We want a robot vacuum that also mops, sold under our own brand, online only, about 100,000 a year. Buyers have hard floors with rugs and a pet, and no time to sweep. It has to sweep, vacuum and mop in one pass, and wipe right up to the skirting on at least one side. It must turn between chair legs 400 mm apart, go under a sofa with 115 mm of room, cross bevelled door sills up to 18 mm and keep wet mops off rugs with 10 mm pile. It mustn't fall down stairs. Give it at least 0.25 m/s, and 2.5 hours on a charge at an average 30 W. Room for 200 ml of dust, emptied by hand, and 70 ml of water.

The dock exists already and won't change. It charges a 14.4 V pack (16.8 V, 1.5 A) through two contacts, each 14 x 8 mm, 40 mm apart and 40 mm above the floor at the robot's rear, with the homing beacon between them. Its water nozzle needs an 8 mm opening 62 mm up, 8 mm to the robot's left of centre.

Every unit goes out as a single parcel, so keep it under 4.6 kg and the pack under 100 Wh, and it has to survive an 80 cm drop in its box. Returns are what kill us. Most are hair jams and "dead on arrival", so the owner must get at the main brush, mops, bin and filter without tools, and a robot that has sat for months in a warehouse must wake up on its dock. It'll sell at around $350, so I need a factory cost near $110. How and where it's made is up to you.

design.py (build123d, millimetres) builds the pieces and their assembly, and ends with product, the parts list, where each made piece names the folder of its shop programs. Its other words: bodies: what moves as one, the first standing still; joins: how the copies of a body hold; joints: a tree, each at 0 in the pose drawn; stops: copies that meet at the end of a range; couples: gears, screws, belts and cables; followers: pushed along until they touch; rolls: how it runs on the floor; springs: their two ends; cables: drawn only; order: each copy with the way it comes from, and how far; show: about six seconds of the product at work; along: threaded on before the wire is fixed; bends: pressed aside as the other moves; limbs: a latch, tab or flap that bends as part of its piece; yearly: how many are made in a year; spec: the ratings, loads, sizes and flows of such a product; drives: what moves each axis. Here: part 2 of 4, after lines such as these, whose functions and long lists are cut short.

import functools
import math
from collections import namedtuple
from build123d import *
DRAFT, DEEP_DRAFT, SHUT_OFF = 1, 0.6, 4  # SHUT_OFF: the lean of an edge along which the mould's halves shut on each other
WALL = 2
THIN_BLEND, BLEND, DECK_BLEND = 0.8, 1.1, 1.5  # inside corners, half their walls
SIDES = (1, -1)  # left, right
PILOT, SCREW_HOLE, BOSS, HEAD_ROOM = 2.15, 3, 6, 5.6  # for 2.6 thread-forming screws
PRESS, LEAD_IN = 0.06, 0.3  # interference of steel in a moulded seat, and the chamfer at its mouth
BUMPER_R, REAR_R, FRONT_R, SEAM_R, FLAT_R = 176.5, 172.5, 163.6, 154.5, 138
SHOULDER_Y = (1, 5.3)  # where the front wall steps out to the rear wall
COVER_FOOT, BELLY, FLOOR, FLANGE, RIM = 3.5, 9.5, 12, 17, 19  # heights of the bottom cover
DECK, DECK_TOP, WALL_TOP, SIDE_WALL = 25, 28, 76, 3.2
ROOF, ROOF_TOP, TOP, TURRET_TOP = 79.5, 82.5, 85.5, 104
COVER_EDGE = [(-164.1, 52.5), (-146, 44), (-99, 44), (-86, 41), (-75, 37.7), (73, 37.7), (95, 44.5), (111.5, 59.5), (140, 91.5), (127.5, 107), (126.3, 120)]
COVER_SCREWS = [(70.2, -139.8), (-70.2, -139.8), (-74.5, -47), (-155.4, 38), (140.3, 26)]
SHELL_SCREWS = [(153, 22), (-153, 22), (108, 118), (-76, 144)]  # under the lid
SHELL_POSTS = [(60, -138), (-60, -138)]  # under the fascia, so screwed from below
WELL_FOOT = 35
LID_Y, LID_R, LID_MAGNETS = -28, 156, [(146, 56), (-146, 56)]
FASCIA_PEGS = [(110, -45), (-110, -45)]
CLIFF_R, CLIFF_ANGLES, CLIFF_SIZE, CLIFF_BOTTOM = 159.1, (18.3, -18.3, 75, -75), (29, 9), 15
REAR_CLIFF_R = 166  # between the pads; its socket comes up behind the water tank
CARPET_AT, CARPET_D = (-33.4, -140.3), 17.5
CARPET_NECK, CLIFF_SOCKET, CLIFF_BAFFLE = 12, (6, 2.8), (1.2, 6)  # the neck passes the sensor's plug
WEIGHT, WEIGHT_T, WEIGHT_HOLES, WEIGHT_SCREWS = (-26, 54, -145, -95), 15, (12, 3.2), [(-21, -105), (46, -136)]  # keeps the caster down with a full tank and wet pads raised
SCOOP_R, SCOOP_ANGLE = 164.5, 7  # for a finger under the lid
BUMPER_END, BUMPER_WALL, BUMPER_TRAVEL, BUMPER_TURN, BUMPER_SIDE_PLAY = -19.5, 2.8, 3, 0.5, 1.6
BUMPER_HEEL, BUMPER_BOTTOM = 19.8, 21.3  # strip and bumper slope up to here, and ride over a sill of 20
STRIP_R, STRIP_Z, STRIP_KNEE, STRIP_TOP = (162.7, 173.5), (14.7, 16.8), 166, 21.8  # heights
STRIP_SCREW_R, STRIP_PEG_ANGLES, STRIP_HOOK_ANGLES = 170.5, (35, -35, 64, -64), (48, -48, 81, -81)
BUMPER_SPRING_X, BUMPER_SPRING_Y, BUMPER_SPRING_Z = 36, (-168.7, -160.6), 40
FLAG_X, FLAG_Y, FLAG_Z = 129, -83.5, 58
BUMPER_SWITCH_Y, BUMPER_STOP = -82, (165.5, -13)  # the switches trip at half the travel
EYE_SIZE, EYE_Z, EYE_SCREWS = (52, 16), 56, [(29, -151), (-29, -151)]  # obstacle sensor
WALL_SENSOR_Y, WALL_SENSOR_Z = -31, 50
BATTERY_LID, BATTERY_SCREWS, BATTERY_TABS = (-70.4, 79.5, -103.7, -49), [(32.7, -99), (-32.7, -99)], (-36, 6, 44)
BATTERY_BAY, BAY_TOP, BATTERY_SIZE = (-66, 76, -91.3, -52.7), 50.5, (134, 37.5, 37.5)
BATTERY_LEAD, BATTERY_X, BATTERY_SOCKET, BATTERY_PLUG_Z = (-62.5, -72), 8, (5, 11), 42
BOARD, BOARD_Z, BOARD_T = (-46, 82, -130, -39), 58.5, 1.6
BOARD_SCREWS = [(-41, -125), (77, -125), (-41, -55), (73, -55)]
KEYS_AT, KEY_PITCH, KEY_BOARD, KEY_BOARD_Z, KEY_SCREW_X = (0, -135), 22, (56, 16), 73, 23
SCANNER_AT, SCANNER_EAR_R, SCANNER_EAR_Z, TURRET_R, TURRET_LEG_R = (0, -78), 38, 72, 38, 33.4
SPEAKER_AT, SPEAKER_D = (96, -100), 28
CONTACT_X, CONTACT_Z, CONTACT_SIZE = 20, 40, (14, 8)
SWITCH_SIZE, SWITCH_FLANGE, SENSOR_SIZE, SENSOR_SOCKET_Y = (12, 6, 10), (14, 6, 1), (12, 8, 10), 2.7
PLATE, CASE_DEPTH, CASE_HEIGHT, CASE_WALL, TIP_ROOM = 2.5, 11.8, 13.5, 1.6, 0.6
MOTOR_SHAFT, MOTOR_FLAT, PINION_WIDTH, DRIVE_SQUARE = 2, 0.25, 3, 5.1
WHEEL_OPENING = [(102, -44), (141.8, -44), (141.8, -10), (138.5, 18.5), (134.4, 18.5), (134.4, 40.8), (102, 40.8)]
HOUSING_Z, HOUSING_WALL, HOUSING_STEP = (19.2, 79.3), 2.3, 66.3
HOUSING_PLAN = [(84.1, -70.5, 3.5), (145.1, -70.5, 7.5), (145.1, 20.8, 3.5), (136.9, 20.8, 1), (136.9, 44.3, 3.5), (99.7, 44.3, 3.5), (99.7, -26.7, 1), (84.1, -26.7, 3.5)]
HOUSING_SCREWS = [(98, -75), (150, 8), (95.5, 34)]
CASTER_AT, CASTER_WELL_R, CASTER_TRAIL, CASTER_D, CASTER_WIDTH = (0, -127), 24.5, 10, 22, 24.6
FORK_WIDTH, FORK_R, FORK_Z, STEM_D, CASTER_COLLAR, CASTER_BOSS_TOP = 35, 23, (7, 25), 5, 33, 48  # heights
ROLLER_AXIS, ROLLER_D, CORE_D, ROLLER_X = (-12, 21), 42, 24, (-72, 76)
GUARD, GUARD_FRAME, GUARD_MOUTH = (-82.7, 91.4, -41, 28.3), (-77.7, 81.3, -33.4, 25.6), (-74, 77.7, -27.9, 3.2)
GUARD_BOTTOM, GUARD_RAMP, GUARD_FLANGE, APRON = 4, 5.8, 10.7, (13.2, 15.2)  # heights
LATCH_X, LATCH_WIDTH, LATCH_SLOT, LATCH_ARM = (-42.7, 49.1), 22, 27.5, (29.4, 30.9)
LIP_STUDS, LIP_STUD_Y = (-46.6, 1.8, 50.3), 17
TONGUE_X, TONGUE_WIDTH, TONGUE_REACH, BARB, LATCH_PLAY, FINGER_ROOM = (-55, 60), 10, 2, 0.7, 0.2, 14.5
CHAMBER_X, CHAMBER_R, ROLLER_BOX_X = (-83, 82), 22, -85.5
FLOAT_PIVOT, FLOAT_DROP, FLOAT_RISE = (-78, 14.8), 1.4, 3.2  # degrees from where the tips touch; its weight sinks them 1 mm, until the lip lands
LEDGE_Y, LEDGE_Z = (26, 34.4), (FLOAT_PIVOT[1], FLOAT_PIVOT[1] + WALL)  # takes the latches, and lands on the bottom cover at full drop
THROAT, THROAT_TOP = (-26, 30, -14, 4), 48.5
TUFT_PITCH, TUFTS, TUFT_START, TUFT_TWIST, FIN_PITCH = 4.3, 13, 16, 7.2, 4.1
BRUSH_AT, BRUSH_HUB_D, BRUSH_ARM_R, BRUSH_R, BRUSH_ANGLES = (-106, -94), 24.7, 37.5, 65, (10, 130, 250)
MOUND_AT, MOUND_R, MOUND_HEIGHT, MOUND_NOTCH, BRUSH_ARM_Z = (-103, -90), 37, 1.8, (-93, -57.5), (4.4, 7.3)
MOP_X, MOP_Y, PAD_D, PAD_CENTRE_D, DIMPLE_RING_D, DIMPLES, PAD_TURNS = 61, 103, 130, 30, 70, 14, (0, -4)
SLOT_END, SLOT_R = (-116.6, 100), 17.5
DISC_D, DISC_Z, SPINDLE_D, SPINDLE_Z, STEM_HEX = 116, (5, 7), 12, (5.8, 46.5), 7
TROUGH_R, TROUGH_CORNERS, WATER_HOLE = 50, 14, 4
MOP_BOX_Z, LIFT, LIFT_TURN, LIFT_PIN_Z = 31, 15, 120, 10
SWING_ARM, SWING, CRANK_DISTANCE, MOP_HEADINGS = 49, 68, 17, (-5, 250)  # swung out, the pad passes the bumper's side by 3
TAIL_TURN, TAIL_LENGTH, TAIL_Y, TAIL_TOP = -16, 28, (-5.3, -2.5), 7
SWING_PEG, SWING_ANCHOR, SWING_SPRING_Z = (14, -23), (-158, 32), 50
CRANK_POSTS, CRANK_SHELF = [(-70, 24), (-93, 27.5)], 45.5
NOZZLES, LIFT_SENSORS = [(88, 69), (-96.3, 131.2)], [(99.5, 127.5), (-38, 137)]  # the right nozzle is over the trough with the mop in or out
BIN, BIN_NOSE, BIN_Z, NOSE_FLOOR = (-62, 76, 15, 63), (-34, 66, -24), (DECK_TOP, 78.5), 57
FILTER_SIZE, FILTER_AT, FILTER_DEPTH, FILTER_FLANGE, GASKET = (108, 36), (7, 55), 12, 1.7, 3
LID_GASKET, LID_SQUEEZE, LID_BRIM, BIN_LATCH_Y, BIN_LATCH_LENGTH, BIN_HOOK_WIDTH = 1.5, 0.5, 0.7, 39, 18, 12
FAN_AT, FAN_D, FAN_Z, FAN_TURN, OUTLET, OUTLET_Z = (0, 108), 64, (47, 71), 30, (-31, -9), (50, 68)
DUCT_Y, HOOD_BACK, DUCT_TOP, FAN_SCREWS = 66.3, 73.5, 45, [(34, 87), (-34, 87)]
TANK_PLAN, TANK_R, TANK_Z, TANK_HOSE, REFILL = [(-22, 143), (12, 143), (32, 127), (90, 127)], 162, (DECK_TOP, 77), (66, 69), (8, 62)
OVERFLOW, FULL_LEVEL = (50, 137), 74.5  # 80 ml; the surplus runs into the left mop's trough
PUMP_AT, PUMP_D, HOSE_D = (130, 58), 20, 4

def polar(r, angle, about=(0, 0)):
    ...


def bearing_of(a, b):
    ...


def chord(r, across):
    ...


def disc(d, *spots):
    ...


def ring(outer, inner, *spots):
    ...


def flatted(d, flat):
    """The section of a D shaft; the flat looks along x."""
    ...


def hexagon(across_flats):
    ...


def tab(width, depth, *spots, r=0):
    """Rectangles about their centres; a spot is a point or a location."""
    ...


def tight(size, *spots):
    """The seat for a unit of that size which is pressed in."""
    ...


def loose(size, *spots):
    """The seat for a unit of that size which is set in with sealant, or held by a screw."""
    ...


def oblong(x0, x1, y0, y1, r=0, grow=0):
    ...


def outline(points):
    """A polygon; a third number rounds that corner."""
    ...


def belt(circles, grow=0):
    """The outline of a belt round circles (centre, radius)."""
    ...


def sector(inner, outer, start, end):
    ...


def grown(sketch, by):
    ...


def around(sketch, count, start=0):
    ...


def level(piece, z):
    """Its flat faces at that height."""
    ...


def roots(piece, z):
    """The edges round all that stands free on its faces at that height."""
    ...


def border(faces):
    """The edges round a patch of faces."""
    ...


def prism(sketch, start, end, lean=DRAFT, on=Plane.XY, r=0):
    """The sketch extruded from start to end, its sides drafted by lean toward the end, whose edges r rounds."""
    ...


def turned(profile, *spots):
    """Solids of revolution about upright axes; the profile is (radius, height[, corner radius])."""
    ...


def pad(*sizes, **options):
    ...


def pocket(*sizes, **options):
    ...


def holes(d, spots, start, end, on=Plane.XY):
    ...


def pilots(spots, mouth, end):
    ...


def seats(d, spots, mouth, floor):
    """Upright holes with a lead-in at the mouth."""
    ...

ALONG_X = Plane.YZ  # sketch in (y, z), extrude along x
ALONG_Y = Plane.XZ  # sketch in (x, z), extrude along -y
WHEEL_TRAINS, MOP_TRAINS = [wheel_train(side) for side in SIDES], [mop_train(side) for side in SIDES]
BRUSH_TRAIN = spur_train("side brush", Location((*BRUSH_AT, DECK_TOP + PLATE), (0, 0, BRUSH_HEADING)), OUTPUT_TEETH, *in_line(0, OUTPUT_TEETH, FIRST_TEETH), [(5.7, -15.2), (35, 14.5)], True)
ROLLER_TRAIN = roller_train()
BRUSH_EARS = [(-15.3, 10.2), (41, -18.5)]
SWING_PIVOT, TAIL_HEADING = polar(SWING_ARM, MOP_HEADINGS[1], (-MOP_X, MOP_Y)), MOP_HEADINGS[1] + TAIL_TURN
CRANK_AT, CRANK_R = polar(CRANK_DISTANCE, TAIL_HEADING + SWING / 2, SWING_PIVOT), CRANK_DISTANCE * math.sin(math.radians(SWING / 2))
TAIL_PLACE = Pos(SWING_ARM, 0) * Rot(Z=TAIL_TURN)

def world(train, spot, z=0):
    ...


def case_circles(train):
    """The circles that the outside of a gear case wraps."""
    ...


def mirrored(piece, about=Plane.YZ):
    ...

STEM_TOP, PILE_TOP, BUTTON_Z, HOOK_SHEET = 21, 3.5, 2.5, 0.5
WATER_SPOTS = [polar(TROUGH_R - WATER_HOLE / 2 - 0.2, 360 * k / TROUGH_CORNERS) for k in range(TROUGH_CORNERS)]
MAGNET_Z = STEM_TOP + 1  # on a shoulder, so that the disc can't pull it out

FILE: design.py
def make_mop_disc():
    """Water drips into its trough and is flung into the corners, where it runs through the holes into the pad."""
    (bottom, top), button = DISC_Z, PAD_CENTRE_D / 2 - 0.3
    trough = outline([polar(TROUGH_R, 360 * k / TROUGH_CORNERS) for k in range(TROUGH_CORNERS)])
    with BuildPart() as mop:
        add(turned([(0, BUTTON_Z), (button - 0.2, BUTTON_Z, 1.5), (button, bottom), (DISC_D / 2, bottom), (DISC_D / 2, top), (button - 1.8, top), (button - 2, 4.5), (0, 4.5)]))
        pad(ring(60.6, 58) + around(oblong(button - 1, 29.6, -0.7, 0.7), 7), top, top + 1.4, 0)
        pad(grown(trough, 1.3) - trough, top, top + 2)
        pocket(disc(WATER_HOLE, *WATER_SPOTS), top, bottom)
        pad(hexagon(STEM_HEX + 0.08), 4.5, STEM_TOP - 2, DEEP_DRAFT)
        pad(hexagon(STEM_HEX - 0.22), STEM_TOP - 2, STEM_TOP, 11)
        pocket(disc(4.35), STEM_TOP, MAGNET_Z - 16, DEEP_DRAFT)
    return mop.part


def make_hook_sheet():
    with BuildPart() as sheet:
        extrude(ring(DISC_D, PAD_CENTRE_D) - disc(WATER_HOLE + 3, *WATER_SPOTS), amount=HOOK_SHEET)
    return sheet.part


def make_pad_backing():
    """Soaks up the water and spreads it."""
    with BuildPart() as backing:
        extrude(ring(2 * MOP_X - 2, PAD_CENTRE_D), amount=DISC_Z[0] - HOOK_SHEET - PILE_TOP)
    return backing.part


def pile_tuft(height):
    return Solid.make_wedge(2.1, height, 2.1, 0.6, 0.6, 1.5, 1.5, Plane((-1.05, -1.05, height), x_dir=(1, 0, 0), z_dir=(0, 1, 0)))


def make_centre_pile():
    """A few tufts on the disc's button."""
    with BuildPart() as pile:
        add([Pos(*polar(1.9 * math.sqrt(k + 0.5), 137.5 * k)) * Rot(Z=37 * k) * pile_tuft(BUTTON_Z) for k in range(21)])
    return pile.part


def make_pad_pile():
    """Chenille microfibre: rings of tufts on a cloth, dimples where it is stitched down, and a fringe that meshes with the other pad's."""
    cloth, pitch = PILE_TOP - 1.2, 3.5
    spots = [polar(r, 360 * (k + n * 0.38) / round(2 * math.pi * r / pitch)) for n, r in enumerate(17 + 3.2 * n for n in range(14)) for k in range(round(2 * math.pi * r / pitch))]
    spots = [spot for spot in spots if min(math.dist(spot, polar(DIMPLE_RING_D / 2, 360 * k / DIMPLES)) for k in range(DIMPLES)) > 3]
    tuft = pile_tuft(cloth)
    fringe = [polar(PAD_D / 2 - (4.4, 0.5 * (k % 3), 0.5 * (k % 3), 4.4)[corner], 3 * k + (0.2, 0.6, 2.2, 2.6)[corner]) for k in range(120) for corner in range(4)]
    with BuildPart() as pile:
        ground = prism(outline(fringe) - disc(PAD_CENTRE_D), cloth, PILE_TOP, 0).solid()
        add(ground.fuse(Compound([Pos(*spot) * Rot(Z=37 * k) * tuft for k, spot in enumerate(spots)]), glue=True), clean=False)
    return pile.part


CRANK_Z, SWING_MOTOR_SCREWS = (38.5, 41.5), [(-4.5, 0), (4.5, 0)]


def motor_flat(d):
    """The D shaft of an N20 gear motor."""
    return Rot(Z=90) * flatted(d, 0.5)


def make_crank():
    with BuildPart() as crank:
        pad(belt([((0, 0), 4), ((CRANK_R, 0), 2.7)]), *CRANK_Z, 0)
        pad(disc(7), CRANK_Z[1], CRANK_SHELF - 1.6)
        pad(disc(5, (CRANK_R, 0)), CRANK_Z[0], MOP_BOX_Z + 0.6, DEEP_DRAFT)
        pocket(motor_flat(3.05), CRANK_Z[0], CRANK_SHELF, 0)
        pocket(disc(2, (CRANK_R, 0)), CRANK_Z[1], MOP_BOX_Z + 2.5, DEEP_DRAFT)
    return crank.part


def make_crank_bracket():
    with BuildPart() as bracket:
        floor, top = CRANK_SHELF + WALL, CRANK_SHELF + 12
        pad(belt([(CRANK_AT, 11.5), *[(post, 3.5) for post in CRANK_POSTS]]) - oblong(-110, -80, 0, 24.2), CRANK_SHELF, floor, 0)
        pad(tab(17.4, 15.4, CRANK_AT, r=3), floor, top, DEEP_DRAFT)
        fillet(roots(bracket, floor), THIN_BLEND)
        pocket(tab(14, 12, CRANK_AT, r=1.4), top, floor, DEEP_DRAFT, r=THIN_BLEND)
        pad(tab(15, 1.4, CRANK_AT) + tab(1.4, 13, CRANK_AT), floor, top, DEEP_DRAFT)  # four ribs hold the motor
        pocket(loose((12, 10), CRANK_AT), floor, top, -DEEP_DRAFT)
        pocket(Pos(*CRANK_AT) * (disc(4.1) + disc(1.8, *SWING_MOTOR_SCREWS)), CRANK_SHELF, CRANK_SHELF + WALL, 0)
        holes(SCREW_HOLE, CRANK_POSTS, CRANK_SHELF, CRANK_SHELF + WALL)
    return bracket.part


# ---------------------------------------------------------------- roller
ROLLER_HALF, ROLLER_MIDDLE, CORE_BORE, VANE_ROOT = (ROLLER_X[1] - ROLLER_X[0]) / 2, sum(ROLLER_X) / 2, 18, 10.6


def chevron(thickness):
    """A vane's V, seen along y."""
    end, rise = ROLLER_HALF - 1.5, 7
    return outline([(x, z + way * thickness / 2) for way in SIDES for x, z in ((-end, -rise), (0, rise), (end, -rise))[::way]])


def make_roller_core():
    """A tube along x with two V grooves for the vanes, and ribs at the apex of each V of tufts that part the hair."""
    with BuildPart() as core:
        pad(disc(CORE_D), -ROLLER_HALF, ROLLER_HALF, 0, ALONG_X)
        for turn in (0, 180):
            fin = Rot(Z=turn) * outline([(0, -11), (0, -16.5), (-9, -16, 3), (-16, -8, 3), (-15, -4.7), (-9.5, -4.5)])
            stub = Rot(Z=turn) * outline([(0, -11), (0, -15.5), (-8, -14, 2), (-6, -9.5)])  # beside the first tuft
            for profile, places in ((fin, range(-3, 4)), (stub, (-4, 4))):
                blades = prism(tab(2.1, 40, *[(FIN_PITCH * k, 0) for k in places]), 0, 17 if turn == 0 else -17, DEEP_DRAFT, ALONG_Y)
                add(blades & prism(profile, -20, 20, 0, ALONG_X))
            for start, half in ((-153, 3.2 * FIN_PITCH), (-124, 4.4 * FIN_PITCH)):  # a land ties the ribs' feet together
                pad(Rot(Z=turn) * sector(VANE_ROOT, CORE_D / 2 + 0.6, start, -90), -half, half, 0, ALONG_X)
            add(Rot(X=turn) * make_roller_vane(), mode=Mode.SUBTRACT)
        for way in SIDES:
            pocket(disc(CORE_BORE), way * ROLLER_HALF, way, DEEP_DRAFT, ALONG_X)
    return core.part


def make_roller_vane():
    """Moulded into its groove."""
    with BuildPart() as vane:
        for end in (5, ROLLER_D / 2 + 1):
            pad(chevron(1.7), CORE_D / 2 + 0.5, end, DEEP_DRAFT, ALONG_Y)
        add(prism(ring(ROLLER_D, 2 * VANE_ROOT), -ROLLER_HALF, ROLLER_HALF, 0, ALONG_X), mode=Mode.INTERSECT)
    return vane.part


@functools.cache
def make_left_tuft_row():
    """Nylon tufts that wind from the middle of the roller toward its end."""
    tuft = Solid.make_cone(2.6, 1.9, ROLLER_D / 2 - 10.1, Plane((0, 0, -10), z_dir=(0, 0, -1)))
    with BuildPart() as row:
        add([Pos(X=TUFT_START + TUFT_PITCH * k) * Rot(X=-52 + TUFT_TWIST * k) * tuft for k in range(TUFTS)])
        pocket(disc(CORE_D), -ROLLER_HALF, ROLLER_HALF, 0, ALONG_X)
    return row.part


def make_right_tuft_row():
    return mirrored(make_left_tuft_row())


def roller_plug():
    """Closes the core."""
    add(turned([(0, -1), (CORE_BORE / 2 - 1.8, -1), (CORE_BORE / 2 - 1.7, -8), (CORE_BORE / 2 - 0.09, -8), (CORE_BORE / 2 + 0.025, 0), (CORE_D / 2, 0), (CORE_D / 2 - 0.05, 1.5), (0, 1.5)]))


def make_drive_plug():
    with BuildPart() as plug:
        roller_plug()
        pad(ring(CORE_D - 1, CORE_D - 4), 1.5, 3.4)
        pad(disc(8.6), 1.5, 8.3)
        pad(tab(DRIVE_SQUARE, DRIVE_SQUARE), 8.3, 12.5, DEEP_DRAFT)  # 3.5 of it stands in the gear
        pad(tab(DRIVE_SQUARE - 0.2, DRIVE_SQUARE - 0.2), 12.5, 13.8, 25)
        pocket(disc(5), -1, 6.5)
        pocket(disc(1.9), 6.5, 11.5)
    return plug.part


def make_idle_plug():
    with BuildPart() as plug:
        roller_plug()
        pad(disc(7), -1, -7)
        seats(3.05, [(0, 0)], 1.5, -6)
    return plug.part


END_KEY = 5  # half the width of the end cap's key at its top


def notch_shape(half, top, *rounding):
    """About the roller's axis; it widens down to the apron."""
    foot = APRON[0] - ROLLER_AXIS[1]
    wide = half + (top - foot) * math.tan(math.radians(SHUT_OFF))
    return outline([(-wide, foot), (wide, foot), (half, top, *rounding), (-half, top, *rounding)])


def make_end_cap():
    """Holds the idle end's bush, and sits in a notch of the housing."""
    with BuildPart() as cap:
        key = notch_shape(END_KEY - 0.1, END_KEY, 1)
        pad(disc(17) + key, 0, 1.8, 0)  # leaves the roller 0.6 of end float
        pad(key, 1.8, 6.5, DEEP_DRAFT)
        seats(6 - PRESS, [(0, 0)], 0, 4)
        holes(4, [(0, 0)], 4, 4.8)  # blind, so the pin can't walk out
        pocket(oblong(-3, 3, -6.3, -4.5), 6.5, 1.8)
    return cap.part


def chamber(inset):
    """The roller's tunnel with its throat."""
    (y, z), r = ROLLER_AXIS, CHAMBER_R + WALL - inset
    with BuildPart() as body:
        with BuildSketch(ALONG_X.offset(CHAMBER_X[0])):
            with BuildLine():
                arc = CenterArc((y, z), r, 3, 174)
                Polyline(arc @ 1, (y - r - 0.4, APRON[0]), (y + r + 0.4, APRON[0]), arc @ 0)
            make_face()
        extrude(amount=CHAMBER_X[1] - CHAMBER_X[0])
        add(prism(oblong(CHAMBER_X[0] + inset, CHAMBER_X[1] - inset, -50, 30), APRON[0], THROAT_TOP, DEEP_DRAFT), mode=Mode.INTERSECT)
        if inset:
            fillet([edge for edge in body.edges() if abs(edge.tangent_at().X) < 0.5 and edge.center().Z > APRON[1]], BLEND)
        pad(oblong(*THROAT, 4 - inset, WALL - inset + 0.3), 30, THROAT_TOP)
    return body.part


def end_notches():
    """Notches for the gearbox's boss and for the end cap, as (sketch in y and z, x of the wall)."""
    drive, idle = (Pos(*ROLLER_AXIS) * shape for shape in (notch_shape(7.6, 7.8, 6), notch_shape(END_KEY + 0.05, END_KEY + 0.05)))
    return (drive, CHAMBER_X[0] + 1), (idle, CHAMBER_X[1] - 1)


GEARBOX_FIXINGS = [world(ROLLER_TRAIN, spot)[1:] for spot in ROLLER_TRAIN.screws[:2]]
LATCH_CATCH, LATCH_BAR = LEDGE_Z[1] + 0.1, LATCH_ARM[1] + LATCH_PLAY


def make_roller_housing():
    """Floats on two trunnions. Slots in its apron take the guard's tongues, windows in its ledge the latches."""
    (x0, x1), pivot_y, front = CHAMBER_X, FLOAT_PIVOT[0], GUARD[2]
    arms = oblong(x0, x0 + 2.6, pivot_y - 3.5, -30) + oblong(x1 - 2.6, x1, pivot_y - 3.5, -30)
    with BuildPart() as housing:
        add(chamber(0))
        pad(oblong(x0, x1, front, LEDGE_Y[0] - 2) + oblong(x0 + 3, x1, 0, GUARD[3] - 0.5) + tab(TONGUE_WIDTH + 10, 10, *[(x, front + 0.5) for x in TONGUE_X], r=2) + arms, *APRON, 0)
        fillet([edge for edge in level(housing, APRON[1]).edges().filter_by(Axis.X) if abs(abs(edge.center().Y - ROLLER_AXIS[0]) - CHAMBER_R - WALL) < 1], BLEND)
        pad(oblong(x0 + 3, x1, *LEDGE_Y), *LEDGE_Z, 0)
        pad(arms, APRON[1], 20, DEEP_DRAFT)
        pad(tab(1.4, 17, *[(x, 18.5) for x in (-72, -22, 26, 74)]), APRON[1], LEDGE_Z[1], 0)
        add(chamber(WALL), mode=Mode.SUBTRACT)
        pad(disc(5.6, *GEARBOX_FIXINGS), x0, x0 + WALL + 0.3, 0, ALONG_X)
        for start, way in ((x0, -1), (x1, 1)):
            pad(disc(4, FLOAT_PIVOT), start - way, start + 5 * way, 0, ALONG_X)
        for x in TONGUE_X:
            pocket(oblong(x - TONGUE_WIDTH / 2 - 0.3, x + TONGUE_WIDTH / 2 + 0.3, front - LATCH_PLAY, front + 4.3), APRON[0], APRON[1] + BLEND, 0)
        for x in LATCH_X:
            pocket(oblong(x - LATCH_WIDTH / 2 - 0.3, x + LATCH_WIDTH / 2 + 0.3, LATCH_SLOT - LATCH_PLAY, LATCH_BAR), APRON[0], LEDGE_Z[1], 0)
        for notch, x in end_notches():
            pocket(notch, x - 2, x + 2, 0, ALONG_X)
        holes(SCREW_HOLE, GEARBOX_FIXINGS, x0 - 1, x0 + 3, ALONG_X)
        holes(HEAD_ROOM, GEARBOX_FIXINGS, x1 - 3, x1 + 1, ALONG_X)  # for the driver; a sticker seals each afterwards
    return housing.part


def along_latches(start, end):
    """Spans of x, measured from each latch's root, which is its outer end."""
    return [sorted(x + way * (along - LATCH_WIDTH / 2) for along in (start, end)) for x, way in zip(LATCH_X, SIDES)]


LATCH_ROOT, LATCH_TIP = (0, 3), (14, LATCH_WIDTH - 0.5)


def tongue_places(front, back, top):
    """The tongues narrow toward their tops."""
    return [prism(oblong(x - TONGUE_WIDTH / 2, x + TONGUE_WIDTH / 2, front, back), APRON[0], top, SHUT_OFF) for x in TONGUE_X]


def barb_places(front, back, top):
    """So do the latches' barbs."""
    return [prism(oblong(*span, front, back), APRON[0], top, SHUT_OFF) for span in along_latches(*LATCH_TIP)]


def under_guard_hooks():
    """The mould reaches up under the tongues and the barbs."""
    tongues = tongue_places(GUARD[2] - TONGUE_REACH - LATCH_PLAY - 0.3, GUARD[2] + 0.5, APRON[1] + 0.6)
    return tongues + barb_places(LATCH_ARM[1] - 0.7, LATCH_BAR + BARB + 0.4, LATCH_CATCH)


def above_the_sole(rise):
    """The guard's sole ramps up to its front edge, so that a sill lifts it."""
    sole = [(GUARD[2], GUARD_FLANGE), (GUARD_FRAME[2], GUARD_RAMP), (GUARD_MOUTH[2], GUARD_BOTTOM), (40, GUARD_BOTTOM), (40, RIM), (GUARD[2], RIM)]
    return prism(outline([(y, z + rise) for y, z in sole]), -100, 100, 0, ALONG_X)


def make_roller_guard():
    """Two tongues slide in at the front. At the back two spring arms latch; a finger pushes their tabs forward."""
    (x0, x1, frame_front, frame_back), mouth, top = GUARD_FRAME, GUARD_MOUTH, APRON[0]
    front, (arm_front, arm_back) = GUARD[2], LATCH_ARM
    with BuildPart() as tray:
        add(prism(oblong(x0 + 1.4, x1 - 1.4, frame_front, frame_back - 1.4, 2.2), top, GUARD_BOTTOM, 8) & above_the_sole(1.8))
        add(prism(oblong(x0 + 2, x1 - 2, front + 1.8, frame_front - 1.7, 1.2), top, GUARD_BOTTOM, 2) & above_the_sole(2.1))
        fillet(border([face for face in tray.faces() if face.normal_at().Z < -0.5]), THIN_BLEND)
    with BuildPart() as guard:
        pad(oblong(*GUARD, grow=2), GUARD_FLANGE, top, 0)
        pad(oblong(x0, x1, front, frame_back, 2.5), GUARD_FLANGE, GUARD_BOTTOM, 10)
        fillet(roots(guard, GUARD_FLANGE), THIN_BLEND)
        flange = oblong(*GUARD, 3) - tab(LATCH_WIDTH, 4, *[(x, LATCH_SLOT + 2) for x in LATCH_X])
        add(prism(flange, 0, top, 0) & above_the_sole(0), mode=Mode.INTERSECT)
        add(tray.part, mode=Mode.SUBTRACT)
        comb = tab(1.6, 2, *[(ROLLER_MIDDLE + TUFT_PITCH * k, mouth[2]) for k in range(-16, 17)])
        pocket(oblong(*mouth) - comb, GUARD_BOTTOM, GUARD_BOTTOM + 2.2, 0)
        holes(3, [(x, LIP_STUD_Y) for x in LIP_STUDS], GUARD_BOTTOM, GUARD_FLANGE)
        tip, catch = front - LATCH_PLAY - TONGUE_REACH, APRON[1] + 0.1
        tongue = outline([(front, top), (front + 1.8, top), (front + 1.6, catch + 1.6), (tip + 0.5, catch + 1.6), (tip, catch + 0.5), (tip + 0.7, catch), (front, catch)])
        add([prism(tongue, x0, x1, 0, ALONG_X) & place for place in tongue_places(tip - 1, front + 3, RIM)])
        barb = outline([(arm_front + 0.1, LEDGE_Z[1] - 1), (arm_back - 0.1, LEDGE_Z[1] - 1), (arm_back - 0.1, LATCH_CATCH), (LATCH_BAR + BARB, LATCH_CATCH), (LATCH_BAR + BARB, LATCH_CATCH + 0.3), (arm_back - 0.1, LATCH_CATCH + 1.5), (arm_front + 0.1, LATCH_CATCH + 1.5)])
        for root, arm, free_end in zip(along_latches(*LATCH_ROOT), along_latches(0, LATCH_TIP[1]), along_latches(*LATCH_TIP)):
            plan = oblong(*root, LATCH_SLOT, arm_back) + oblong(*arm, *LATCH_ARM)  # the root bears on the ledge, and so keeps the tongues in
            pad(plan, top, GUARD_FLANGE, 0)
            pad(plan, top, LEDGE_Z[1] - 0.4, DEEP_DRAFT)
            pad(oblong(*free_end, *LATCH_ARM, grow=-0.05), GUARD_FLANGE, GUARD_RAMP, DEEP_DRAFT)
        add([prism(barb, x0, x1, 0, ALONG_X) & place for place in barb_places(arm_front - 1, LATCH_BAR + BARB + 1, RIM)])
    return guard.part


def make_guard_lip():
    """A rubber scraper behind the mouth; three barbed studs hold it."""
    front = GUARD_MOUTH[3]
    with BuildPart() as lip:
        pad(outline([(front, GUARD_BOTTOM), (front + 0.1, 1.2), (front + 3, 1.2), (front + 20.5, 3), (front + 20.6, GUARD_BOTTOM)]), GUARD_MOUTH[0] + 1, GUARD_MOUTH[1] - 1, 0, ALONG_X)
        studs = [(x, LIP_STUD_Y) for x in LIP_STUDS]
        neck = GUARD_BOTTOM + 1.85
        add(turned([(0, GUARD_BOTTOM), (1.55, GUARD_BOTTOM), (1.55, neck), (2.1, neck), (2.1, neck + 0.4), (1.2, neck + 2), (0, neck + 2)], *studs))
        holes(1.5, studs, 0, GUARD_BOTTOM + 1)
        holes(3.6, studs, 0, GUARD_BOTTOM - 1.3)
    return lip.part


BELLOWS_LIP, SPOUT_Z, SPOUT_OUT = NOSE_FLOOR - 0.2, NOSE_FLOOR - 4.7, 3.25  # the lip is drawn 0.3 into the bin's spout, and stays on it at full drop


def make_bellows():
    """Grips the throat; its lip hugs the bin's spout, and its shoulder folds as the housing rises."""
    levels = [(THROAT_TOP - 2.8, -0.2), (THROAT_TOP, -0.2), (THROAT_TOP + 2.8, SPOUT_OUT - 0.4), (BELLOWS_LIP, SPOUT_OUT - 0.3)]
    with BuildPart() as bellows:
        for thickness, mode in ((1, Mode.ADD), (0, Mode.SUBTRACT)):
            loft([Pos(Z=z) * oblong(*THROAT, 4 + out + thickness, WALL + 0.02 + out + thickness).face() for z, out in levels], ruled=True, mode=mode)
    return bellows.part


# ---------------------------------------------------------------- body
def rim_point(r, y, side=1):
    return side * chord(r, y), y


def body_plan(inset=0, front=FRONT_R, rear=REAR_R, shoulder=SHOULDER_Y):
    """Round, and smaller in front, where the bumper stands round it."""
    a, b = rim_point(front - inset, shoulder[0] + 0.6 * inset), rim_point(rear - inset, shoulder[1] + 1.6 * inset)
    with BuildSketch() as plan:
        with BuildLine():
            ThreePointArc((-a[0], a[1]), (0, inset - front), a)
            Line(a, b)
            ThreePointArc(b, (0, rear - inset), (-b[0], b[1]))
            Line((-b[0], b[1]), (-a[0], a[1]))
        make_face()
        fillet(plan.vertices().group_by(Axis.Y)[-1], 3.5 - inset / 2)
    return plan.sketch


def ahead_of_the_mops(inset):
    ahead = outline([(-190, -190), (190, -190), (190, 150), (COVER_EDGE[-1][0], 150), *COVER_EDGE[:0:-1], (-190, 64.7)])
    return grown(ahead, -inset) if inset else ahead


def cover_plan(inset=0, front=FRONT_R, shoulder=SHOULDER_Y):
    """The bottom cover ends ahead of the mops."""
    return body_plan(inset, front, REAR_R, shoulder) & ahead_of_the_mops(inset)


def both_sides(sketch):
    return Sketch([*sketch.faces(), *(-face if face.normal_at().Z < 0 else face for face in sketch.mirror(Plane.YZ).faces())])


def mirrored_spots(spots):
    return [(side * x, y) for side in SIDES for x, y in spots]


def on_rim(r, angle):
    """A place at that angle from straight ahead, turned to face out."""
    return Rot(Z=angle) * Pos(Y=-r)


CLIFF_PLACES = [*[on_rim(CLIFF_R, angle) for angle in CLIFF_ANGLES], on_rim(REAR_CLIFF_R, 180)]
CLIFF_SOCKET_Y = 0.6
CLIFF_SOCKET_PLACES = [place * Pos(Y=CLIFF_SOCKET_Y) for place in CLIFF_PLACES]
CLIFF_SPOTS = [tuple(place.position)[:2] for place in CLIFF_SOCKET_PLACES]
WEIGHT_Z = CASTER_COLLAR + 5.2  # on the caster's well
TRUNNION_SEATS = (CHAMBER_X[0] - 2.7, CHAMBER_X[1] + 2.7)


def dish(inset):
    """The bottom cover's belly, which ramps up to the rim, with the mound that lifts the side brush's bristles."""
    def ramp(drop):
        z = inset - drop
        return turned([(0, BELLY + z), (FLAT_R, BELLY + z, 40), (SEAM_R, 14.6 + z), (REAR_R - 3 - inset / 2, 16 + z, 2), (REAR_R + 1, RIM + 1 + z), (REAR_R + 1, RIM + 4), (0, RIM + 4)])

    plan = cover_plan(inset, SEAM_R, (-2.7, SHOULDER_Y[1]))
    r, low = MOUND_R - inset, BELLY - MOUND_HEIGHT + inset
    with BuildPart() as body:
        add(turned([(0, low + 3.2), (15, low + 3), (r - 9, low - 0.2, 20), (r - 1.5, low + 0.3, 2.5), (r, low + 7), (r, RIM + 3), (0, RIM + 3)], MOUND_AT))
        add(ramp(MOUND_HEIGHT + 0.3), mode=Mode.INTERSECT)
        add(ramp(0))
        add(prism(plan, RIM, 0) + prism(disc(35 - 2 * inset, BRUSH_AT), RIM, 0), mode=Mode.INTERSECT)
    return body.part


def battery_lid_plan(grow=0):
    return oblong(*BATTERY_LID, 2, grow) - disc(2 * (CASTER_WELL_R + 2.6 - grow), CASTER_AT) - disc(2 * (MOUND_R + 1.5 - grow), MOUND_AT) - disc(10 - 2 * grow, COVER_SCREWS[2])


def gearbox_bulge(inset):
    with BuildPart() as bulge:
        pad(disc(31.6 - 2 * inset, (ROLLER_AXIS[0], ROLLER_AXIS[1] - 1.6)), -110, GUARD[0] - 0.3, 0, ALONG_X)
        add(prism(oblong(-WHEEL_OPENING[0][0] + 0.3 + inset, 0, -40, 20), RIM, 0), mode=Mode.INTERSECT)
        split(bisect_by=Plane.XY.offset(BELLY + 1 + inset), keep=Keep.BOTTOM)
    return bulge.part


def cover_openings():
    """For the wheels, the caster, the side brush, the carpet sensor and the roller guard, with finger room behind its latches."""
    latches = tab(LATCH_WIDTH + 1, 16, *[(x, LEDGE_Y[1] - 2) for x in LATCH_X])
    collars = prism(disc(2 * CASTER_WELL_R + 0.6, CASTER_AT) + disc(CARPET_D + 0.1, CARPET_AT), COVER_FOOT, RIM, DEEP_DRAFT)
    windows = [(both_sides(outline(WHEEL_OPENING)) + disc(BRUSH_HUB_D + 4.3, BRUSH_AT), RIM), (oblong(*GUARD, 3.4, 0.7) + latches, FINGER_ROOM)]
    flare = (FLOOR - COVER_FOOT) * math.tan(math.radians(SHUT_OFF))  # they have their sizes at the cover's inner face
    return collars + [prism(grown(plan, flare), COVER_FOOT, top, SHUT_OFF) for plan, top in windows]


def rear_blend():
    """Rounds the inside corner between the cover's floor and its rear wall."""
    return prism(oblong(-180, 180, 20, 140), BELLY, FLOOR + 2, 0) - prism(ahead_of_the_mops(FLOOR - BELLY), RIM, FLOOR, r=1)

def make_bottom_cover():
    with BuildPart() as cover:
        add(dish(0))
        add(gearbox_bulge(0))
        pad(cover_plan(), FLANGE, RIM, 0)
        add(dish(FLOOR - BELLY) - rear_blend(), mode=Mode.SUBTRACT)
        add(gearbox_bulge(1.6), mode=Mode.SUBTRACT)
        pocket(oblong(-99.8, GUARD[0], ROLLER_AXIS[0], 1.2), FLOOR - 1.1, FLOOR, 0)  # for the gearbox at full drop
        add(prism(disc(8.4, *COVER_SCREWS[2:]), RIM, BELLY, -DRAFT) & dish(1))
        add(prism(disc(CARPET_D + 3.6, CARPET_AT) + disc(2 * CASTER_WELL_R + 4, CASTER_AT), RIM, BELLY, -DEEP_DRAFT) & dish(1))
        add(prism(tab(2, 8, *[(x, FLOAT_PIVOT[0]) for x in TRUNNION_SEATS]), FLOAT_PIVOT[1] - 2.1, COVER_FOOT, -DRAFT) & dish(1))
        add(prism(disc(8.6, MOUND_NOTCH), FLOOR - 0.4, COVER_FOOT, -DRAFT) & dish(1))
        pocket(disc(5.4, MOUND_NOTCH), BELLY + 0.2, COVER_FOOT, -5)
        add(cover_openings(), mode=Mode.SUBTRACT)
        pocket(battery_lid_plan(0.25), FLOOR + 0.3, BELLY - 0.5, 0)
        pocket(tab(CLIFF_SIZE[0] + 0.6, CLIFF_SIZE[1] + 4, *[place * Pos(Y=-1.9) for place in CLIFF_PLACES]), FLANGE - 1, RIM, 0)
        pocket(disc(HEAD_ROOM - 0.2, *COVER_SCREWS), FLANGE, COVER_FOOT, -DRAFT)
        holes(SCREW_HOLE, COVER_SCREWS, FLANGE, RIM)
    return cover.part


def make_battery_lid():
    with BuildPart() as lid:
        pad(battery_lid_plan(), FLOOR, BELLY)
        pad(tab(10, 4, *[(x, BATTERY_LID[3] + 0.5) for x in BATTERY_TABS]), FLOOR, FLOOR + 1.6)
        pad(disc(8, *BATTERY_SCREWS), FLOOR, FLOOR + WALL + 0.2)
        pocket(disc(HEAD_ROOM - 0.2, *BATTERY_SCREWS), BELLY, FLOOR + 0.3)
        holes(SCREW_HOLE, BATTERY_SCREWS, BELLY, RIM)
    return lid.part


def make_battery_foam():
    with BuildPart() as foam:
        extrude(tab(110, 18, r=3), amount=1.5)
    return foam.part


def swing_slot():
    """The way of the right mop's spindle through the deck."""
    way = [(polar(SWING_ARM, MOP_HEADINGS[1] + 180 + SWING * k / 3, SWING_PIVOT), 14.2) for k in range(4)]
    return belt([*way, (SLOT_END, SLOT_R)]) & disc(2 * (REAR_R - SIDE_WALL - 0.3))


def bin_plan(grow=0):
    (x0, x1, y0, y1), (n0, n1, nose) = BIN, BIN_NOSE
    r = max(4 + grow, 1)
    return outline([(x0 - grow, y1 + grow, r), (x0 - grow, y0 - grow, r), (n0 - grow, y0 - grow, 4 - grow), (n0 - grow, nose - grow, r), (n1 + grow, nose - grow, r), (n1 + grow, y0 - grow, 4 - grow), (x1 + grow, y0 - grow, r), (x1 + grow, y1 + grow, r)])


def duct_plan(grow=0):
    """The low part of the inlet duct, which leads from the hood to the fan's eye."""
    front, side, back = DUCT_Y + 1 - grow, 23 + grow, FAN_AT[1] + 23 + grow
    half = [(40 + grow, front), (40 + grow, HOOD_BACK - 1 + grow), (side, 84 + grow / 2, 4), (side, back, 20 + grow)]
    return outline([(way * x, *rest) for way in SIDES for x, *rest in half[::way]])


def tank_plan(grow=0):
    plan = outline([*TANK_PLAN, (TANK_PLAN[-1][0], 180), (TANK_PLAN[0][0], 180)]) & disc(2 * TANK_R)
    with BuildSketch() as rounded:
        add(grown(plan, grow) if grow else plan)
        fillet(rounded.vertices(), max(2.6 + grow, 1.8))
    return rounded.sketch


CONTACT_SPOTS, CONTACT_SEAT = mirrored_spots([(CONTACT_X, CONTACT_Z)]), chord(REAR_R, CONTACT_X + CONTACT_SIZE[0] / 2) - 0.1


def contact_seats():
    return prism(loose(CONTACT_SIZE, *CONTACT_SPOTS), -CONTACT_SEAT, -190, 0, ALONG_Y)


def rear_windows():
    """Exhaust slots, slots for the contacts' legs, refill port and dock receiver, in (x, z)."""
    legs = loose(CONTACT_SIZE, *CONTACT_SPOTS) - tab(CONTACT_SIZE[0] - 3.4, 20, *CONTACT_SPOTS)
    vents = tab(27, 3.8, *[(-53.3, sum(OUTLET_Z) / 2 + 5 * k) for k in range(-2, 3)])
    return vents + legs + loose(SENSOR_SIZE, (0, CONTACT_Z)) + disc(8, REFILL)


def front_windows():
    return tab(EYE_SIZE[0] - 8, EYE_SIZE[1] - 4, (0, EYE_Z), r=2) + tab(7, 9, *[(side * FLAG_X, FLAG_Z) for side in SIDES], r=1)


def wall_sensor_window():
    return loose(SENSOR_SIZE, (WALL_SENSOR_Y, WALL_SENSOR_Z))


def tail_stops():
    """Pegs that the swinging plate meets, at home with its side and out with its tail; the fixed one's tail lies between two."""
    right, left = MOP_TRAINS[1], MOP_TRAINS[0]
    out = Pos(*SWING_PIVOT) * Rot(Z=SWING) * Pos(-SWING_PIVOT[0], -SWING_PIVOT[1]) * right.frame
    beside, before, behind = Pos(Y=case_circles(right)[0][1] + 2.03), TAIL_PLACE * Pos(22, TAIL_Y[0] - 2.03), TAIL_PLACE * Pos(20, TAIL_Y[1] + 2.03)
    return [tuple(peg.position)[:2] for peg in (right.frame * beside, out * behind, left.frame * before, left.frame * behind)]


WASHER_Z = (MOP_BOX_Z + 9.5, MOP_BOX_Z + 9.8)  # the left drive is clamped, the right one swings
MOP_PIVOTS = [world(train, (SWING_ARM, 0))[:2] for train in MOP_TRAINS]
BRUSH_SCREWS = [world(BRUSH_TRAIN, ear)[:2] for ear in BRUSH_EARS]
BUMPER_SWITCHES = mirrored_spots([(FLAG_X, BUMPER_SWITCH_Y)])
SWITCH_FOOT, EYE_FOOT = FLAG_Z - 8, EYE_Z - 7


DECK_RIBS = [((-24, -119), (-72, -104)), ((24, -119), (88, -104)), ((0, -101), (0, -92.5)), ((25, -133), (62, -133)), ((62, -133), (84, -112)), ((84, -112), (84, -88)), ((50, -133), (50, -104))]
DECK_RIBS += [((84, -88), (124, -88)), ((-46, -128), (-46, -106)), ((106, 49), (150, 49)), ((150, 49), (150, 30))]


def tall_posts(spots, top):
    """Screw posts on the deck, cored from below."""
    pad(disc(BOSS + 1.2, *spots), DECK_TOP, top, DEEP_DRAFT)
    pocket(disc(3.6, *spots), DECK, top - 9, DEEP_DRAFT)
    pilots(spots, top, top - 9)


def make_chassis():
    """One deck with the outer wall on it. Battery, caster, wheels and roller go in from below, the other drives from above."""
    under = FLOOR
    x0, x1, y0, y1 = BATTERY_BAY
    with BuildPart() as chassis:
        # Deck and wall, with the battery's bay and the caster's well
        pad(body_plan(), DECK, WALL_TOP, DEEP_DRAFT)
        pocket(body_plan(SIDE_WALL), DECK_TOP, WALL_TOP, -DEEP_DRAFT)
        fillet(level(chassis, DECK_TOP).edges(), DECK_BLEND)
        bay = oblong(*BATTERY_BAY, 3.8, 2.2), oblong(*BATTERY_BAY, 1.6), under, BAY_TOP
        well = disc(2 * CASTER_WELL_R + 4.4, CASTER_AT), disc(2 * CASTER_WELL_R, CASTER_AT), RIM + 0.2, CASTER_COLLAR + 3
        for plan, _, foot, top in (bay, well):
            pad(plan, DECK, top + 2.2, DEEP_DRAFT, r=WALL)
            pad(plan, DECK, foot, DEEP_DRAFT)
        fillet(roots(chassis, DECK_TOP) + roots(chassis, DECK), DECK_BLEND)
        for _, inner, _, top in (bay, well):
            pocket(inner, under, top, DEEP_DRAFT, r=BLEND)
        # The skirt that meets the bottom cover
        gaps = tab(CLIFF_SIZE[0] + 0.6, 20, *CLIFF_PLACES) + oblong(-145, -99.8, 30, 50)
        pad(cover_plan() - cover_plan(WALL) - gaps, DECK, RIM)
        # Seats of the bumper's springs, and its stops
        pad(tab(8, 3, *[(side * BUMPER_SPRING_X, BUMPER_SPRING_Y[1] + 1.5) for side in SIDES]), DECK, BUMPER_SPRING_Z + 6, DEEP_DRAFT)
        nose = -STRIP_SCREW_R + 2.5
        front_stop = oblong(-5.3, 5.3, nose - 2.3, -FRONT_R + 1) - oblong(-2.9, 2.9, -BUMPER_R, nose + BUMPER_TRAVEL)  # a fork, in which the bumper's nose slides and turns
        stop_x, stop_y = BUMPER_STOP
        side_stop = oblong(160, stop_x + 3, stop_y - 4, stop_y + 0.1) + oblong(160, stop_x - BUMPER_SIDE_PLAY, stop_y - 4, stop_y + 4.5)
        pad(front_stop + both_sides(side_stop), DECK, DECK_TOP, 0)
        # The caster's bearing and the battery's socket
        pad(disc(9.4, CASTER_AT), CASTER_COLLAR + 3, CASTER_BOSS_TOP)
        pad(disc(9.4, CASTER_AT), CASTER_COLLAR + 3, CASTER_COLLAR + 1.6)
        seats(STEM_D + 0.15, [CASTER_AT], CASTER_COLLAR + 1.6, CASTER_BOSS_TOP)
        pad(tab(7, 1.4, *[(x0 + 3.2, BATTERY_LEAD[1] + 8 * side) for side in SIDES]), BAY_TOP, BAY_TOP - 25, DEEP_DRAFT)  # lead the battery's plug to its socket
        pocket(loose(BATTERY_SOCKET, BATTERY_LEAD), BAY_TOP, BAY_TOP + 3, 0)
        pocket(loose((BATTERY_SOCKET[0], BATTERY_SOCKET[1] + 2.4), BATTERY_LEAD), BAY_TOP - BLEND, BAY_TOP, 0)
        # Bosses under the deck
        for spots, foot in ((COVER_SCREWS, RIM), (BATTERY_SCREWS, under + WALL + 0.2), (mirrored_spots(HOUSING_SCREWS), HOUSING_Z[0] + WALL), (BRUSH_SCREWS, DECK - 4)):
            pad(disc(BOSS, *spots), DECK, foot)
            pilots(spots, foot, DECK_TOP)
        pivot_y, pivot_z = FLOAT_PIVOT
        pad(tab(3, 12, *[(x, pivot_y) for x in TRUNNION_SEATS]), DECK, pivot_z - 1.9, DEEP_DRAFT)
        notch = outline([(pivot_y - 2.2, under), (pivot_y + 2.2, under), (pivot_y + 2.08, pivot_z + 2.08, 1.9), (pivot_y - 2.08, pivot_z + 2.08, 1.9)])
        add([prism(notch, x - 2, x + 2, 0, ALONG_X) for x in TRUNNION_SEATS], mode=Mode.SUBTRACT)
        plug = (CLIFF_SIZE[0] - 2.4, CLIFF_SIZE[1] - 2.4)
        pad(tab(*plug, *CLIFF_PLACES, r=THIN_BLEND) - tab(plug[0] - 2.4, plug[1] - 2.4, *CLIFF_PLACES), DECK, DECK - 3, 0)
        # Posts and bosses on the deck
        tall_posts(BOARD_SCREWS[:2], BOARD_Z)
        tall_posts(CRANK_POSTS, CRANK_SHELF)
        tall_posts(EYE_SCREWS, EYE_FOOT)
        pad(disc(BOSS, *BOARD_SCREWS[2:]), BAY_TOP + 1.5, BOARD_Z)
        pilots(BOARD_SCREWS[2:], BOARD_Z, BAY_TOP + 0.8)
        pad(disc(BOSS, *SHELL_SCREWS, *FAN_SCREWS), DECK_TOP, WELL_FOOT)
        pad(disc(BOSS, *WEIGHT_SCREWS), DECK_TOP, WEIGHT_Z, DEEP_DRAFT)
        pilots(WEIGHT_SCREWS, WEIGHT_Z, DECK_TOP)
        pilots(SHELL_SCREWS + FAN_SCREWS, WELL_FOOT, DECK_TOP - 0.5)
        pad(tab(SWITCH_SIZE[0] + 4.8, SWITCH_SIZE[1] + 4, *BUMPER_SWITCHES, r=1), DECK_TOP, SWITCH_FOOT + 3, DEEP_DRAFT)
        pocket(tab(SWITCH_SIZE[0] - 0.8, SWITCH_SIZE[1] - 0.8, *BUMPER_SWITCHES), SWITCH_FOOT, DECK_TOP, DEEP_DRAFT)
        pocket(tight(SWITCH_FLANGE, *BUMPER_SWITCHES), SWITCH_FOOT, SWITCH_FOOT + 3, 0)
        # The mop drives' posts, thrust pads and stops, and the swing spring's anchor
        for pivot, top in zip(MOP_PIVOTS, (WASHER_Z[0] - 0.1, WASHER_Z[1])):
            pad(disc(11, pivot), DECK_TOP, MOP_BOX_Z - PLATE, 0)
            pad(disc(7.1, pivot), MOP_BOX_Z - PLATE, top, DEEP_DRAFT)
        pilots(MOP_PIVOTS, MOP_BOX_Z + 10, DECK + 1.5)
        pad(disc(4, *tail_stops()), DECK_TOP, MOP_BOX_Z, 0)
        pad(disc(4.5, SWING_ANCHOR), DECK_TOP, ROOF - 0.5, DEEP_DRAFT)
        pad(belt([(SWING_ANCHOR, 1.2), (polar(REAR_R - 1.8, bearing_of((0, 0), SWING_ANCHOR)), 1.2)]), DECK_TOP, SWING_SPRING_Z - 4, DEEP_DRAFT)
        pad(disc(3.2, *NOZZLES), DECK_TOP, DECK_TOP + 7, DEEP_DRAFT)
        holes(1.2, NOZZLES, DECK, DECK_TOP + 7)
        # Ribs that locate bin, inlet duct, tank and pump
        pad((oblong(*BIN, 5.4, 1.4) - oblong(*BIN, 3.8, -0.2)) & oblong(-80, 90, BIN[2] + 3, 90), DECK_TOP, DECK_TOP + 5)
        rib = [(-1.15, 0), (0.45, 0), (0.4, 4.5), (-0.8, 7), (-1.05, 7)]  # leads the bin in, and takes the filter gasket's push
        pad(outline([(BIN[2] + y, DECK_TOP + z) for y, z in rib]), BIN[0] + 8, BIN[1] - 8, 0, ALONG_X)
        pad((duct_plan(-1.9) - oblong(-23, 23, 60, FAN_AT[1] + 23, 16.7, -3.3)) & oblong(-50, 50, 88, 150), DECK_TOP, DECK_TOP + 3, 0)
        pad(tank_plan(1.3) - tank_plan(-0.3), DECK_TOP, DECK_TOP + 4)
        pad(tab(SENSOR_SIZE[0] + 3, SENSOR_SIZE[1] + 3, *LIFT_SENSORS, r=1), DECK_TOP, DECK_TOP + 3, 0)
        pad(ring(PUMP_D + 6.4, PUMP_D + 3, PUMP_AT), DECK_TOP, DECK_TOP + 8, DEEP_DRAFT)
        ribs = [belt([(a, 0.9), (b, 0.9)]) for a, b in DECK_RIBS]
        pad(ribs[0] + ribs[1:], DECK, RIM + 0.2, DEEP_DRAFT)
        # Openings in the deck
        roller_bay = outline([(-101, -38.5), (86, -38.5), (86, 13.8), (-79, 13.8), (-79, 23.4), (-101, 23.4)])
        pocket(both_sides(grown(outline(HOUSING_PLAN), 0.25)) + roller_bay, DECK - 6, DECK_TOP, 0)
        pocket(both_sides(grown(outline(HOUSING_PLAN), 0.25)) + swing_slot(), DECK_TOP, DECK_TOP + DECK_BLEND, 0)
        pocket(swing_slot() + disc(27, (MOP_X, MOP_Y)) + disc(20.3, BRUSH_AT), DECK, DECK_TOP, 0)
        sockets = tab(CLIFF_SOCKET[0] + 1.2, CLIFF_SOCKET[1] + 0.6, *CLIFF_SOCKET_PLACES)
        pocket(sockets, DECK_TOP, DECK_TOP + DECK_BLEND, 0)
        pocket(sockets + disc(CARPET_NECK, CARPET_AT) + disc(OVERFLOW_D + 0.5, OVERFLOW) + disc(SCREW_HOLE, *SHELL_POSTS), DECK, DECK_TOP, 0)
        holes(HEAD_ROOM, SHELL_POSTS, DECK, DECK_TOP - WALL)
        pocket(loose(SENSOR_SIZE, *LIFT_SENSORS), DECK, DECK_TOP + 3, 0)
        # Windows in the wall
        add(contact_seats(), mode=Mode.SUBTRACT)
        add(prism(rear_windows(), -180, -152, 0, ALONG_Y) - prism(disc(2 * (REAR_R - 4)), 0, TOP, 0), mode=Mode.SUBTRACT)
        add(prism(front_windows(), 88, 170, 0, ALONG_Y) - prism(disc(2 * (FRONT_R - 4)), 0, TOP, 0), mode=Mode.SUBTRACT)
        pocket(wall_sensor_window(), -170, -152, 0, ALONG_X)
    return chassis.part


def make_counterweight():
    """Lies over the caster, whose stem stands in the large hole."""
    with BuildPart() as weight:
        extrude(oblong(*WEIGHT) - disc(WEIGHT_HOLES[0], CASTER_AT) - disc(WEIGHT_HOLES[1], *WEIGHT_SCREWS), amount=WEIGHT_T)
    return weight.part


def screw_wells(spots, foot, top):
    """Tubes down to the deck's bosses, with the screw at their bottom."""
    lean = math.tan(math.radians(DEEP_DRAFT)) * (top - foot)
    add(turned([(0, foot), (4.5, foot), (4.5 + lean, top), (0, top)], *spots))
    add(turned([(0, foot), (SCREW_HOLE / 2, foot), (SCREW_HOLE / 2, foot + WALL), (2.9, foot + WALL), (2.9 + lean, top + 3), (0, top + 3)], *spots), mode=Mode.SUBTRACT)


SCANNER_SCREWS = [polar(SCANNER_EAR_R, angle, SCANNER_AT) for angle in (90, 210, 330)]
TURRET_LEGS = [polar(TURRET_LEG_R, angle) for angle in (45, 135, 225, 315)]
TURRET_SCREWS = [(SCANNER_AT[0] + x, SCANNER_AT[1] + y) for x, y in TURRET_LEGS]
KEYS = [(KEYS_AT[0] + side * KEY_PITCH / 2, KEYS_AT[1]) for side in SIDES]
KEY_SCREWS = [(KEYS_AT[0] + side * KEY_SCREW_X, KEYS_AT[1]) for side in SIDES]
KEY_D, KEY_SWITCH_HEIGHT, LAMP_Y, MAGNET_FLOOR, BIN_WELL_FOOT = 12, 5.25, -2.2, 76.3, 58
LAMP_AT = (KEYS_AT[0], KEYS_AT[1] + LAMP_Y)
GRILLE = [polar(3.6 * n, 60 * k / n, SPEAKER_AT) for n in (1, 2) for k in range(6 * n)]


def bin_ways():
    """Beside the bin's opening, for its filter and for its lid's hooks."""
    return tab(FILTER_SIZE[0] + 8, 6, (FILTER_AT[0], BIN[3] - 0.3), r=1), tab(12.6, BIN_HOOK_WIDTH + 8, *[(x, BIN_LATCH_Y) for x in BIN[:2]], r=1)


def bin_opening():
    """From the roof down to the ledge under the brim of the bin's lid."""
    filter_way, latch_ways = bin_ways()
    return prism(bin_plan(LID_BRIM + 0.3), BIN_Z[1] - 1, ROOF_TOP, -DEEP_DRAFT) + prism(filter_way + latch_ways, ROOF, ROOF_TOP, -DRAFT)


def make_top_shell():
    edge = (WALL_TOP - DECK) * math.tan(math.radians(DEEP_DRAFT))
    with BuildPart() as shell:
        pad(body_plan(edge), WALL_TOP, ROOF_TOP)
        chamfer(shell.faces().sort_by(Axis.Z)[-1].edges(), 0.8)
        pad(body_plan(SIDE_WALL - edge + 0.3), WALL_TOP, WALL_TOP - 2.5, 3)  # a lip inside the chassis' wall
        pocket(body_plan(SIDE_WALL - edge + 1.8), WALL_TOP - 2.5, ROOF, r=DECK_BLEND)
        pad(bin_plan(2.9) - tab(FILTER_SIZE[0] + 14, 10, (FILTER_AT[0], BIN[3])) - grown(bin_ways()[1], 0.5), ROOF, BIN_WELL_FOOT, DEEP_DRAFT)
        fillet(roots(shell, ROOF), BLEND)
        pad(sector(SCOOP_R - WALL, REAR_R - SIDE_WALL, 89 - SCOOP_ANGLE, 91 + SCOOP_ANGLE), ROOF, WALL_TOP - 2.5)
        pocket(sector(SCOOP_R, REAR_R + 2, 90 - SCOOP_ANGLE, 90 + SCOOP_ANGLE), WALL_TOP, ROOF_TOP, -DRAFT)
        rear = bearing_of((0, 0), SHELL_SCREWS[-1])
        pad(sector(SCOOP_R, REAR_R - SIDE_WALL, rear - 1.4, rear + 1.4), ROOF, WALL_TOP - 2.5)  # ties that screw's well to the lip
        screw_wells(SHELL_SCREWS, WELL_FOOT, ROOF)
        pad(disc(BOSS + 2, *SHELL_POSTS), ROOF, DECK_TOP, DEEP_DRAFT)
        pocket(disc(4.4, *SHELL_POSTS), ROOF_TOP, DECK_TOP + 9, DEEP_DRAFT)
        pilots(SHELL_POSTS, DECK_TOP, DECK_TOP + 9)
        pad(tab(2, 6, *mirrored_spots([(FLAG_X - 4, BUMPER_SWITCH_Y)])), ROOF, SWITCH_FOOT + SWITCH_SIZE[2] + 0.1, DEEP_DRAFT)  # hold the bumper's switches down
        # Scanner's collar and bosses
        cheeks = disc(9.2, *TURRET_SCREWS) & ring(2 * TURRET_R - 1, 2 * TURRET_LEG_R - 1, SCANNER_AT)  # locate the cap's legs
        pad(ring(2 * TURRET_R, 2 * TURRET_R - 3, SCANNER_AT) + cheeks - disc(6.4, *TURRET_SCREWS), ROOF_TOP, TOP + 3)
        pad(disc(BOSS, *SCANNER_SCREWS), ROOF, SCANNER_EAR_Z)
        pad(disc(BOSS, *KEY_SCREWS), ROOF, KEY_BOARD_Z + BOARD_T)
        pilots(SCANNER_SCREWS + KEY_SCREWS, SCANNER_EAR_Z, ROOF_TOP)
        holes(SCREW_HOLE, [*TURRET_SCREWS, *FASCIA_PEGS, LAMP_AT], ROOF, ROOF_TOP)
        holes(HEAD_ROOM, TURRET_SCREWS, ROOF, ROOF_TOP - WALL)
        # Speaker's seat, and cups for the lid's magnets
        pad(ring(SPEAKER_D + 6.4, SPEAKER_D + 3, SPEAKER_AT), ROOF, ROOF - 8, DEEP_DRAFT)
        add(turned([(0, MAGNET_FLOOR - 1.5), (4.6, MAGNET_FLOOR - 1.5), (4.7, MAGNET_FLOOR + 1.4), (6.4, MAGNET_FLOOR + 1.5), (6.5, ROOF), (0, ROOF)], *LID_MAGNETS))
        add(turned([(0, MAGNET_FLOOR), (3.05, MAGNET_FLOOR), (3.05, MAGNET_FLOOR + 3), (4.7, MAGNET_FLOOR + 3), (4.8, ROOF_TOP), (0, ROOF_TOP)], *LID_MAGNETS), mode=Mode.SUBTRACT)
        pad(tab(1.4, 10, (0, 152), (55, 139)), ROOF, TANK_Z[1] + TANK_WALL + 0.1, 0)  # holds the tank down
        pocket(bin_plan(0.3), BIN_Z[1] - 1, BIN_WELL_FOOT, -DEEP_DRAFT)
        add(bin_opening(), mode=Mode.SUBTRACT)
        pocket(disc(58, SCANNER_AT) + disc(KEY_D + 1, *KEYS) + disc(SPEAKER_D - 6, SPEAKER_AT), ROOF, ROOF_TOP)
    return shell.part


def top_plate(plan):
    pad(plan, ROOF_TOP, TOP - 1, 0)
    pad(plan, TOP - 1, TOP, 35)


def make_fascia():
    with BuildPart() as fascia:
        top_plate(disc(2 * LID_R) & oblong(-200, 200, -200, LID_Y - 0.3))
        pad(disc(SCREW_HOLE - 0.2, *FASCIA_PEGS), ROOF_TOP, ROOF + 0.1, 0)
        pocket(disc(2 * TURRET_R + 0.6, SCANNER_AT) + disc(KEY_D + 1, *KEYS) + disc(2.2, SPEAKER_AT, *GRILLE) + disc(SCREW_HOLE, LAMP_AT), ROOF_TOP, TOP, 0)
    return fascia.part


def make_lid():
    with BuildPart() as lid:
        top_plate(body_plan(0, LID_R, REAR_R - 2, (-2.7, SHOULDER_Y[1])) & oblong(-200, 200, LID_Y, 200))
        pad(ring(9, 6.1, *LID_MAGNETS), ROOF_TOP, ROOF_TOP - 3, 0)
    return lid.part


def make_scanner_cap():
    with BuildPart() as cap:
        add(turned([(0, TURRET_TOP), (TURRET_R - 0.1, TURRET_TOP, 2.5), (TURRET_R, TURRET_TOP - 6), (TURRET_R - 1.8, TURRET_TOP - 6), (TURRET_R - 1.9, TURRET_TOP - WALL, 0.8), (0, TURRET_TOP - WALL)]))
        pad(disc(5.6, *TURRET_LEGS), TURRET_TOP - WALL, ROOF_TOP, DEEP_DRAFT)
        pilots(TURRET_LEGS, ROOF_TOP, TURRET_TOP - WALL)
    return cap.part


def make_key_pad():
    """Two keys of translucent silicone on one web; a pip under each presses its switch, and a stud between them shows the lamp."""
    spots = [(side * KEY_PITCH / 2, 0) for side in SIDES]
    with BuildPart() as keys:
        pad(tab(KEY_PITCH + KEY_D + 4, KEY_D + 4, r=2), ROOF, ROOF - 1, 0)
        pad(disc(KEY_D, *spots), ROOF, TOP + 0.4)
        pad(disc(SCREW_HOLE - 0.3, (0, LAMP_Y)), ROOF, TOP)
        pocket(disc(KEY_D - 3, *spots), ROOF - 1, TOP - 1.2, 2)
        pad(disc(3.8, *spots), TOP - 1.2, KEY_BOARD_Z + BOARD_T + KEY_SWITCH_HEIGHT, 2)
        pad(tab(KEY_PITCH + KEY_D + 4, KEY_D + 4, r=2) - tab(KEY_PITCH + KEY_D + 1, KEY_D + 1, r=0.5), ROOF - 1, KEY_BOARD_Z + BOARD_T)
    return keys.part


# ---------------------------------------------------------------- bumper
STRIP_SCREW, *STRIP_PEGS = [tuple(on_rim(STRIP_SCREW_R, angle).position)[:2] for angle in (0, *STRIP_PEG_ANGLES)]
BUMPER_BOSS_TOP = DECK_TOP - 0.5
BUMPER_LEAN = (TOP - BUMPER_BOTTOM) * math.tan(math.radians(DEEP_DRAFT))


HOOK_CATCH = STRIP_TOP + 7.7


def hook_places():
    """The strip's hooks narrow toward their barbs."""
    return prism(tab(9.6, 10, *[on_rim(STRIP_R[1], angle) for angle in STRIP_HOOK_ANGLES]), STRIP_Z[0], HOOK_CATCH + 3, SHUT_OFF)
